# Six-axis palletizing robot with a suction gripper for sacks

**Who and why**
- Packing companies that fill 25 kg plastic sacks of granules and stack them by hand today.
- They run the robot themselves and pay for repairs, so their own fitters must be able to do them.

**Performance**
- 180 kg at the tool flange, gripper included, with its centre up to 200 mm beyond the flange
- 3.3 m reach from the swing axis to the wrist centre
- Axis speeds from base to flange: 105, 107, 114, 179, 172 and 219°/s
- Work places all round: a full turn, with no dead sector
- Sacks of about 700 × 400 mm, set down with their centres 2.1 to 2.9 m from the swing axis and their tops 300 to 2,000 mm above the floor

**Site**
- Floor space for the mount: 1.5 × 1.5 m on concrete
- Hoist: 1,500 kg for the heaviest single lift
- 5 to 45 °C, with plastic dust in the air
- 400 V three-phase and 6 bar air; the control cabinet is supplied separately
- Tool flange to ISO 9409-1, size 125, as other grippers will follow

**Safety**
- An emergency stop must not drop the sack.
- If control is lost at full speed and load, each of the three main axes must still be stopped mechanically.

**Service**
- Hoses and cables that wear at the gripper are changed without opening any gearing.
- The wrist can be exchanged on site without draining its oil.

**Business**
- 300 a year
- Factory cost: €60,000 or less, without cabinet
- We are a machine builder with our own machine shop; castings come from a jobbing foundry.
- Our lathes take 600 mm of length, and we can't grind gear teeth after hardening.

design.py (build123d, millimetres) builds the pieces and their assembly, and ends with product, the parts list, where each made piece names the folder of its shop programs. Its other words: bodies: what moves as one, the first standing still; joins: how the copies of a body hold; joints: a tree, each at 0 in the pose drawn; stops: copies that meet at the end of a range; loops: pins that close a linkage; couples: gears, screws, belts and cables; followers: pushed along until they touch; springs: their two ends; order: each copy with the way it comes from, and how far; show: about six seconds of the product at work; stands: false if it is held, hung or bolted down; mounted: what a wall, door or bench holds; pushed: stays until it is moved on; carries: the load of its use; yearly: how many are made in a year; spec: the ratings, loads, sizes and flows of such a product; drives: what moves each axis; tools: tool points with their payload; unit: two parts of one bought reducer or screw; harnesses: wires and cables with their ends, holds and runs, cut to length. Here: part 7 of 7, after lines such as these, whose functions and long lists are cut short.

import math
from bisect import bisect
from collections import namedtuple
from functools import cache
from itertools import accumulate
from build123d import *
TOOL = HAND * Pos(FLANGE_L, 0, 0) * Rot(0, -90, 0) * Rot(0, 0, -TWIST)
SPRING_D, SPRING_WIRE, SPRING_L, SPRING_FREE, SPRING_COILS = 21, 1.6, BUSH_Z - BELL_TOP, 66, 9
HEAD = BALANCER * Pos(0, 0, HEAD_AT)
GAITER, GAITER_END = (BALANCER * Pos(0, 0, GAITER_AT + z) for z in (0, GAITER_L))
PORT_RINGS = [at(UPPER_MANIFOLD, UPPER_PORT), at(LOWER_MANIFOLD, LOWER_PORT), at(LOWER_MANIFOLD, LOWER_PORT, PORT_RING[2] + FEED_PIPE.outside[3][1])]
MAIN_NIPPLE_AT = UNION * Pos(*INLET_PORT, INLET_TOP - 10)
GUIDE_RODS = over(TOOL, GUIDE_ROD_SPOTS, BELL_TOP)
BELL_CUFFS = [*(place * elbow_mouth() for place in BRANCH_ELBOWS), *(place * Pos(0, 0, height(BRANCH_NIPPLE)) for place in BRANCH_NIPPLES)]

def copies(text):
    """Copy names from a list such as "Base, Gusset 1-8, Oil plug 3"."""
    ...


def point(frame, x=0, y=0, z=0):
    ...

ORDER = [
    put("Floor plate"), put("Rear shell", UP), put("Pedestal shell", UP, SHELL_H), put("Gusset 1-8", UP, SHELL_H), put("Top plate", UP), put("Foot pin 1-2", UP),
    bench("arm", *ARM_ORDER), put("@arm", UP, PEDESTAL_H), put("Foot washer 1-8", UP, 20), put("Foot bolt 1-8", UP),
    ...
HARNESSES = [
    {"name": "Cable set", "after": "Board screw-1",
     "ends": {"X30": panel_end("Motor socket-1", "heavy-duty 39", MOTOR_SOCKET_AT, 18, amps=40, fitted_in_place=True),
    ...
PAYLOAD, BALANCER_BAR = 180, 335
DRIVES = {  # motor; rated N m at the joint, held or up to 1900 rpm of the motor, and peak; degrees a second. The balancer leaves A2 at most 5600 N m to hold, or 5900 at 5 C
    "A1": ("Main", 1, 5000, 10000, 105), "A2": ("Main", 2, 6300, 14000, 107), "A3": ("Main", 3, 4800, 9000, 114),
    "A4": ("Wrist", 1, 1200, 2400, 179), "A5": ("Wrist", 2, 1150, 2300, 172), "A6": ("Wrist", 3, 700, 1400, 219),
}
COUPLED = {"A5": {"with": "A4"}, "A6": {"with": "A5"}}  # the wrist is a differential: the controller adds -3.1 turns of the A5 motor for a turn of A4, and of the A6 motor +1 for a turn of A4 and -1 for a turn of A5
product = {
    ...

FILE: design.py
    "springs": [
        *({"copy": f"Bell spring-{k + 1}", "from": ["tool", point(place, z=SPRING_L)], "to": [("inner bell", "outer bell")[k // 4], point(place)]} for k, place in enumerate(GUIDE_RODS)),
        {"copy": "Rod gaiter-1", "from": ["cylinder", point(GAITER)], "to": ["piston", point(GAITER_END)]},  # the rubber bellows stretches with the stroke; nothing counts on its force
    ],
    "drives": [{"joint": name, "by": copies(f"{size} motor stator {k}, {size} motor rotor {k}"), "rated": rated, "peak": peak, "speed": speed, "brake": True} | COUPLED.get(name, {})
               for name, (size, k, rated, peak, speed) in DRIVES.items()],
    "tools": [{"on": "Tool flange-1", "at": point(TOOL), "payload_kg": PAYLOAD}],
    "harnesses": HARNESSES,
    "order": ORDER,
    "show": [
        {"move": {"A2": -10, "A3": -8, "A5": 18}, "seconds": 0.9},
        {"move": {"A1": -70, "A6": 90}, "seconds": 1.2},
        {"move": {"A2": 34, "A3": -20, "A5": -14}, "seconds": 1.1},
        {"move": {"inner bell": 16, "outer bell": 16}, "seconds": 0.3},
        {"move": {"A2": -10, "A3": -8, "A4": 25, "A5": 18, "inner bell": 0, "outer bell": 0}, "seconds": 1.1},
        {"move": {"A1": 0, "A2": 0, "A3": 0, "A4": 0, "A5": 0, "A6": 0}, "seconds": 1.4},
    ],
    "stands": False,
    "mounted": ["Floor plate-1"],
    "carries": [{"on": ["Tool flange-1"], "newtons": 10 * PAYLOAD}],
    "spec": {
        "grams": 1105000 + 555000 + 80000 + 25000,  # the arm; estimates for the pedestal, for blower and gripper, and the sack
        "volts": 400,
        "mates": [["Tool flange-1", "PCD 125"]],
        "loads": [{"in": "Barrel-1", "bar": BALANCER_BAR}],
        "flows": [*({"of": "oil", "bar": BALANCER_BAR, "in": point(HEAD, 0, 25, 20), "out": point(port, z=60), "bore": 6} for port in PORT_RINGS[::2]),
                  *({"of": "air", "bar": 0.2, "in": point(cuff, z=10), "out": point(MAIN_NIPPLE_AT, z=30), "bore": 12} for cuff in BELL_CUFFS[:2])],  # the air is that much below the room's pressure
    },
}
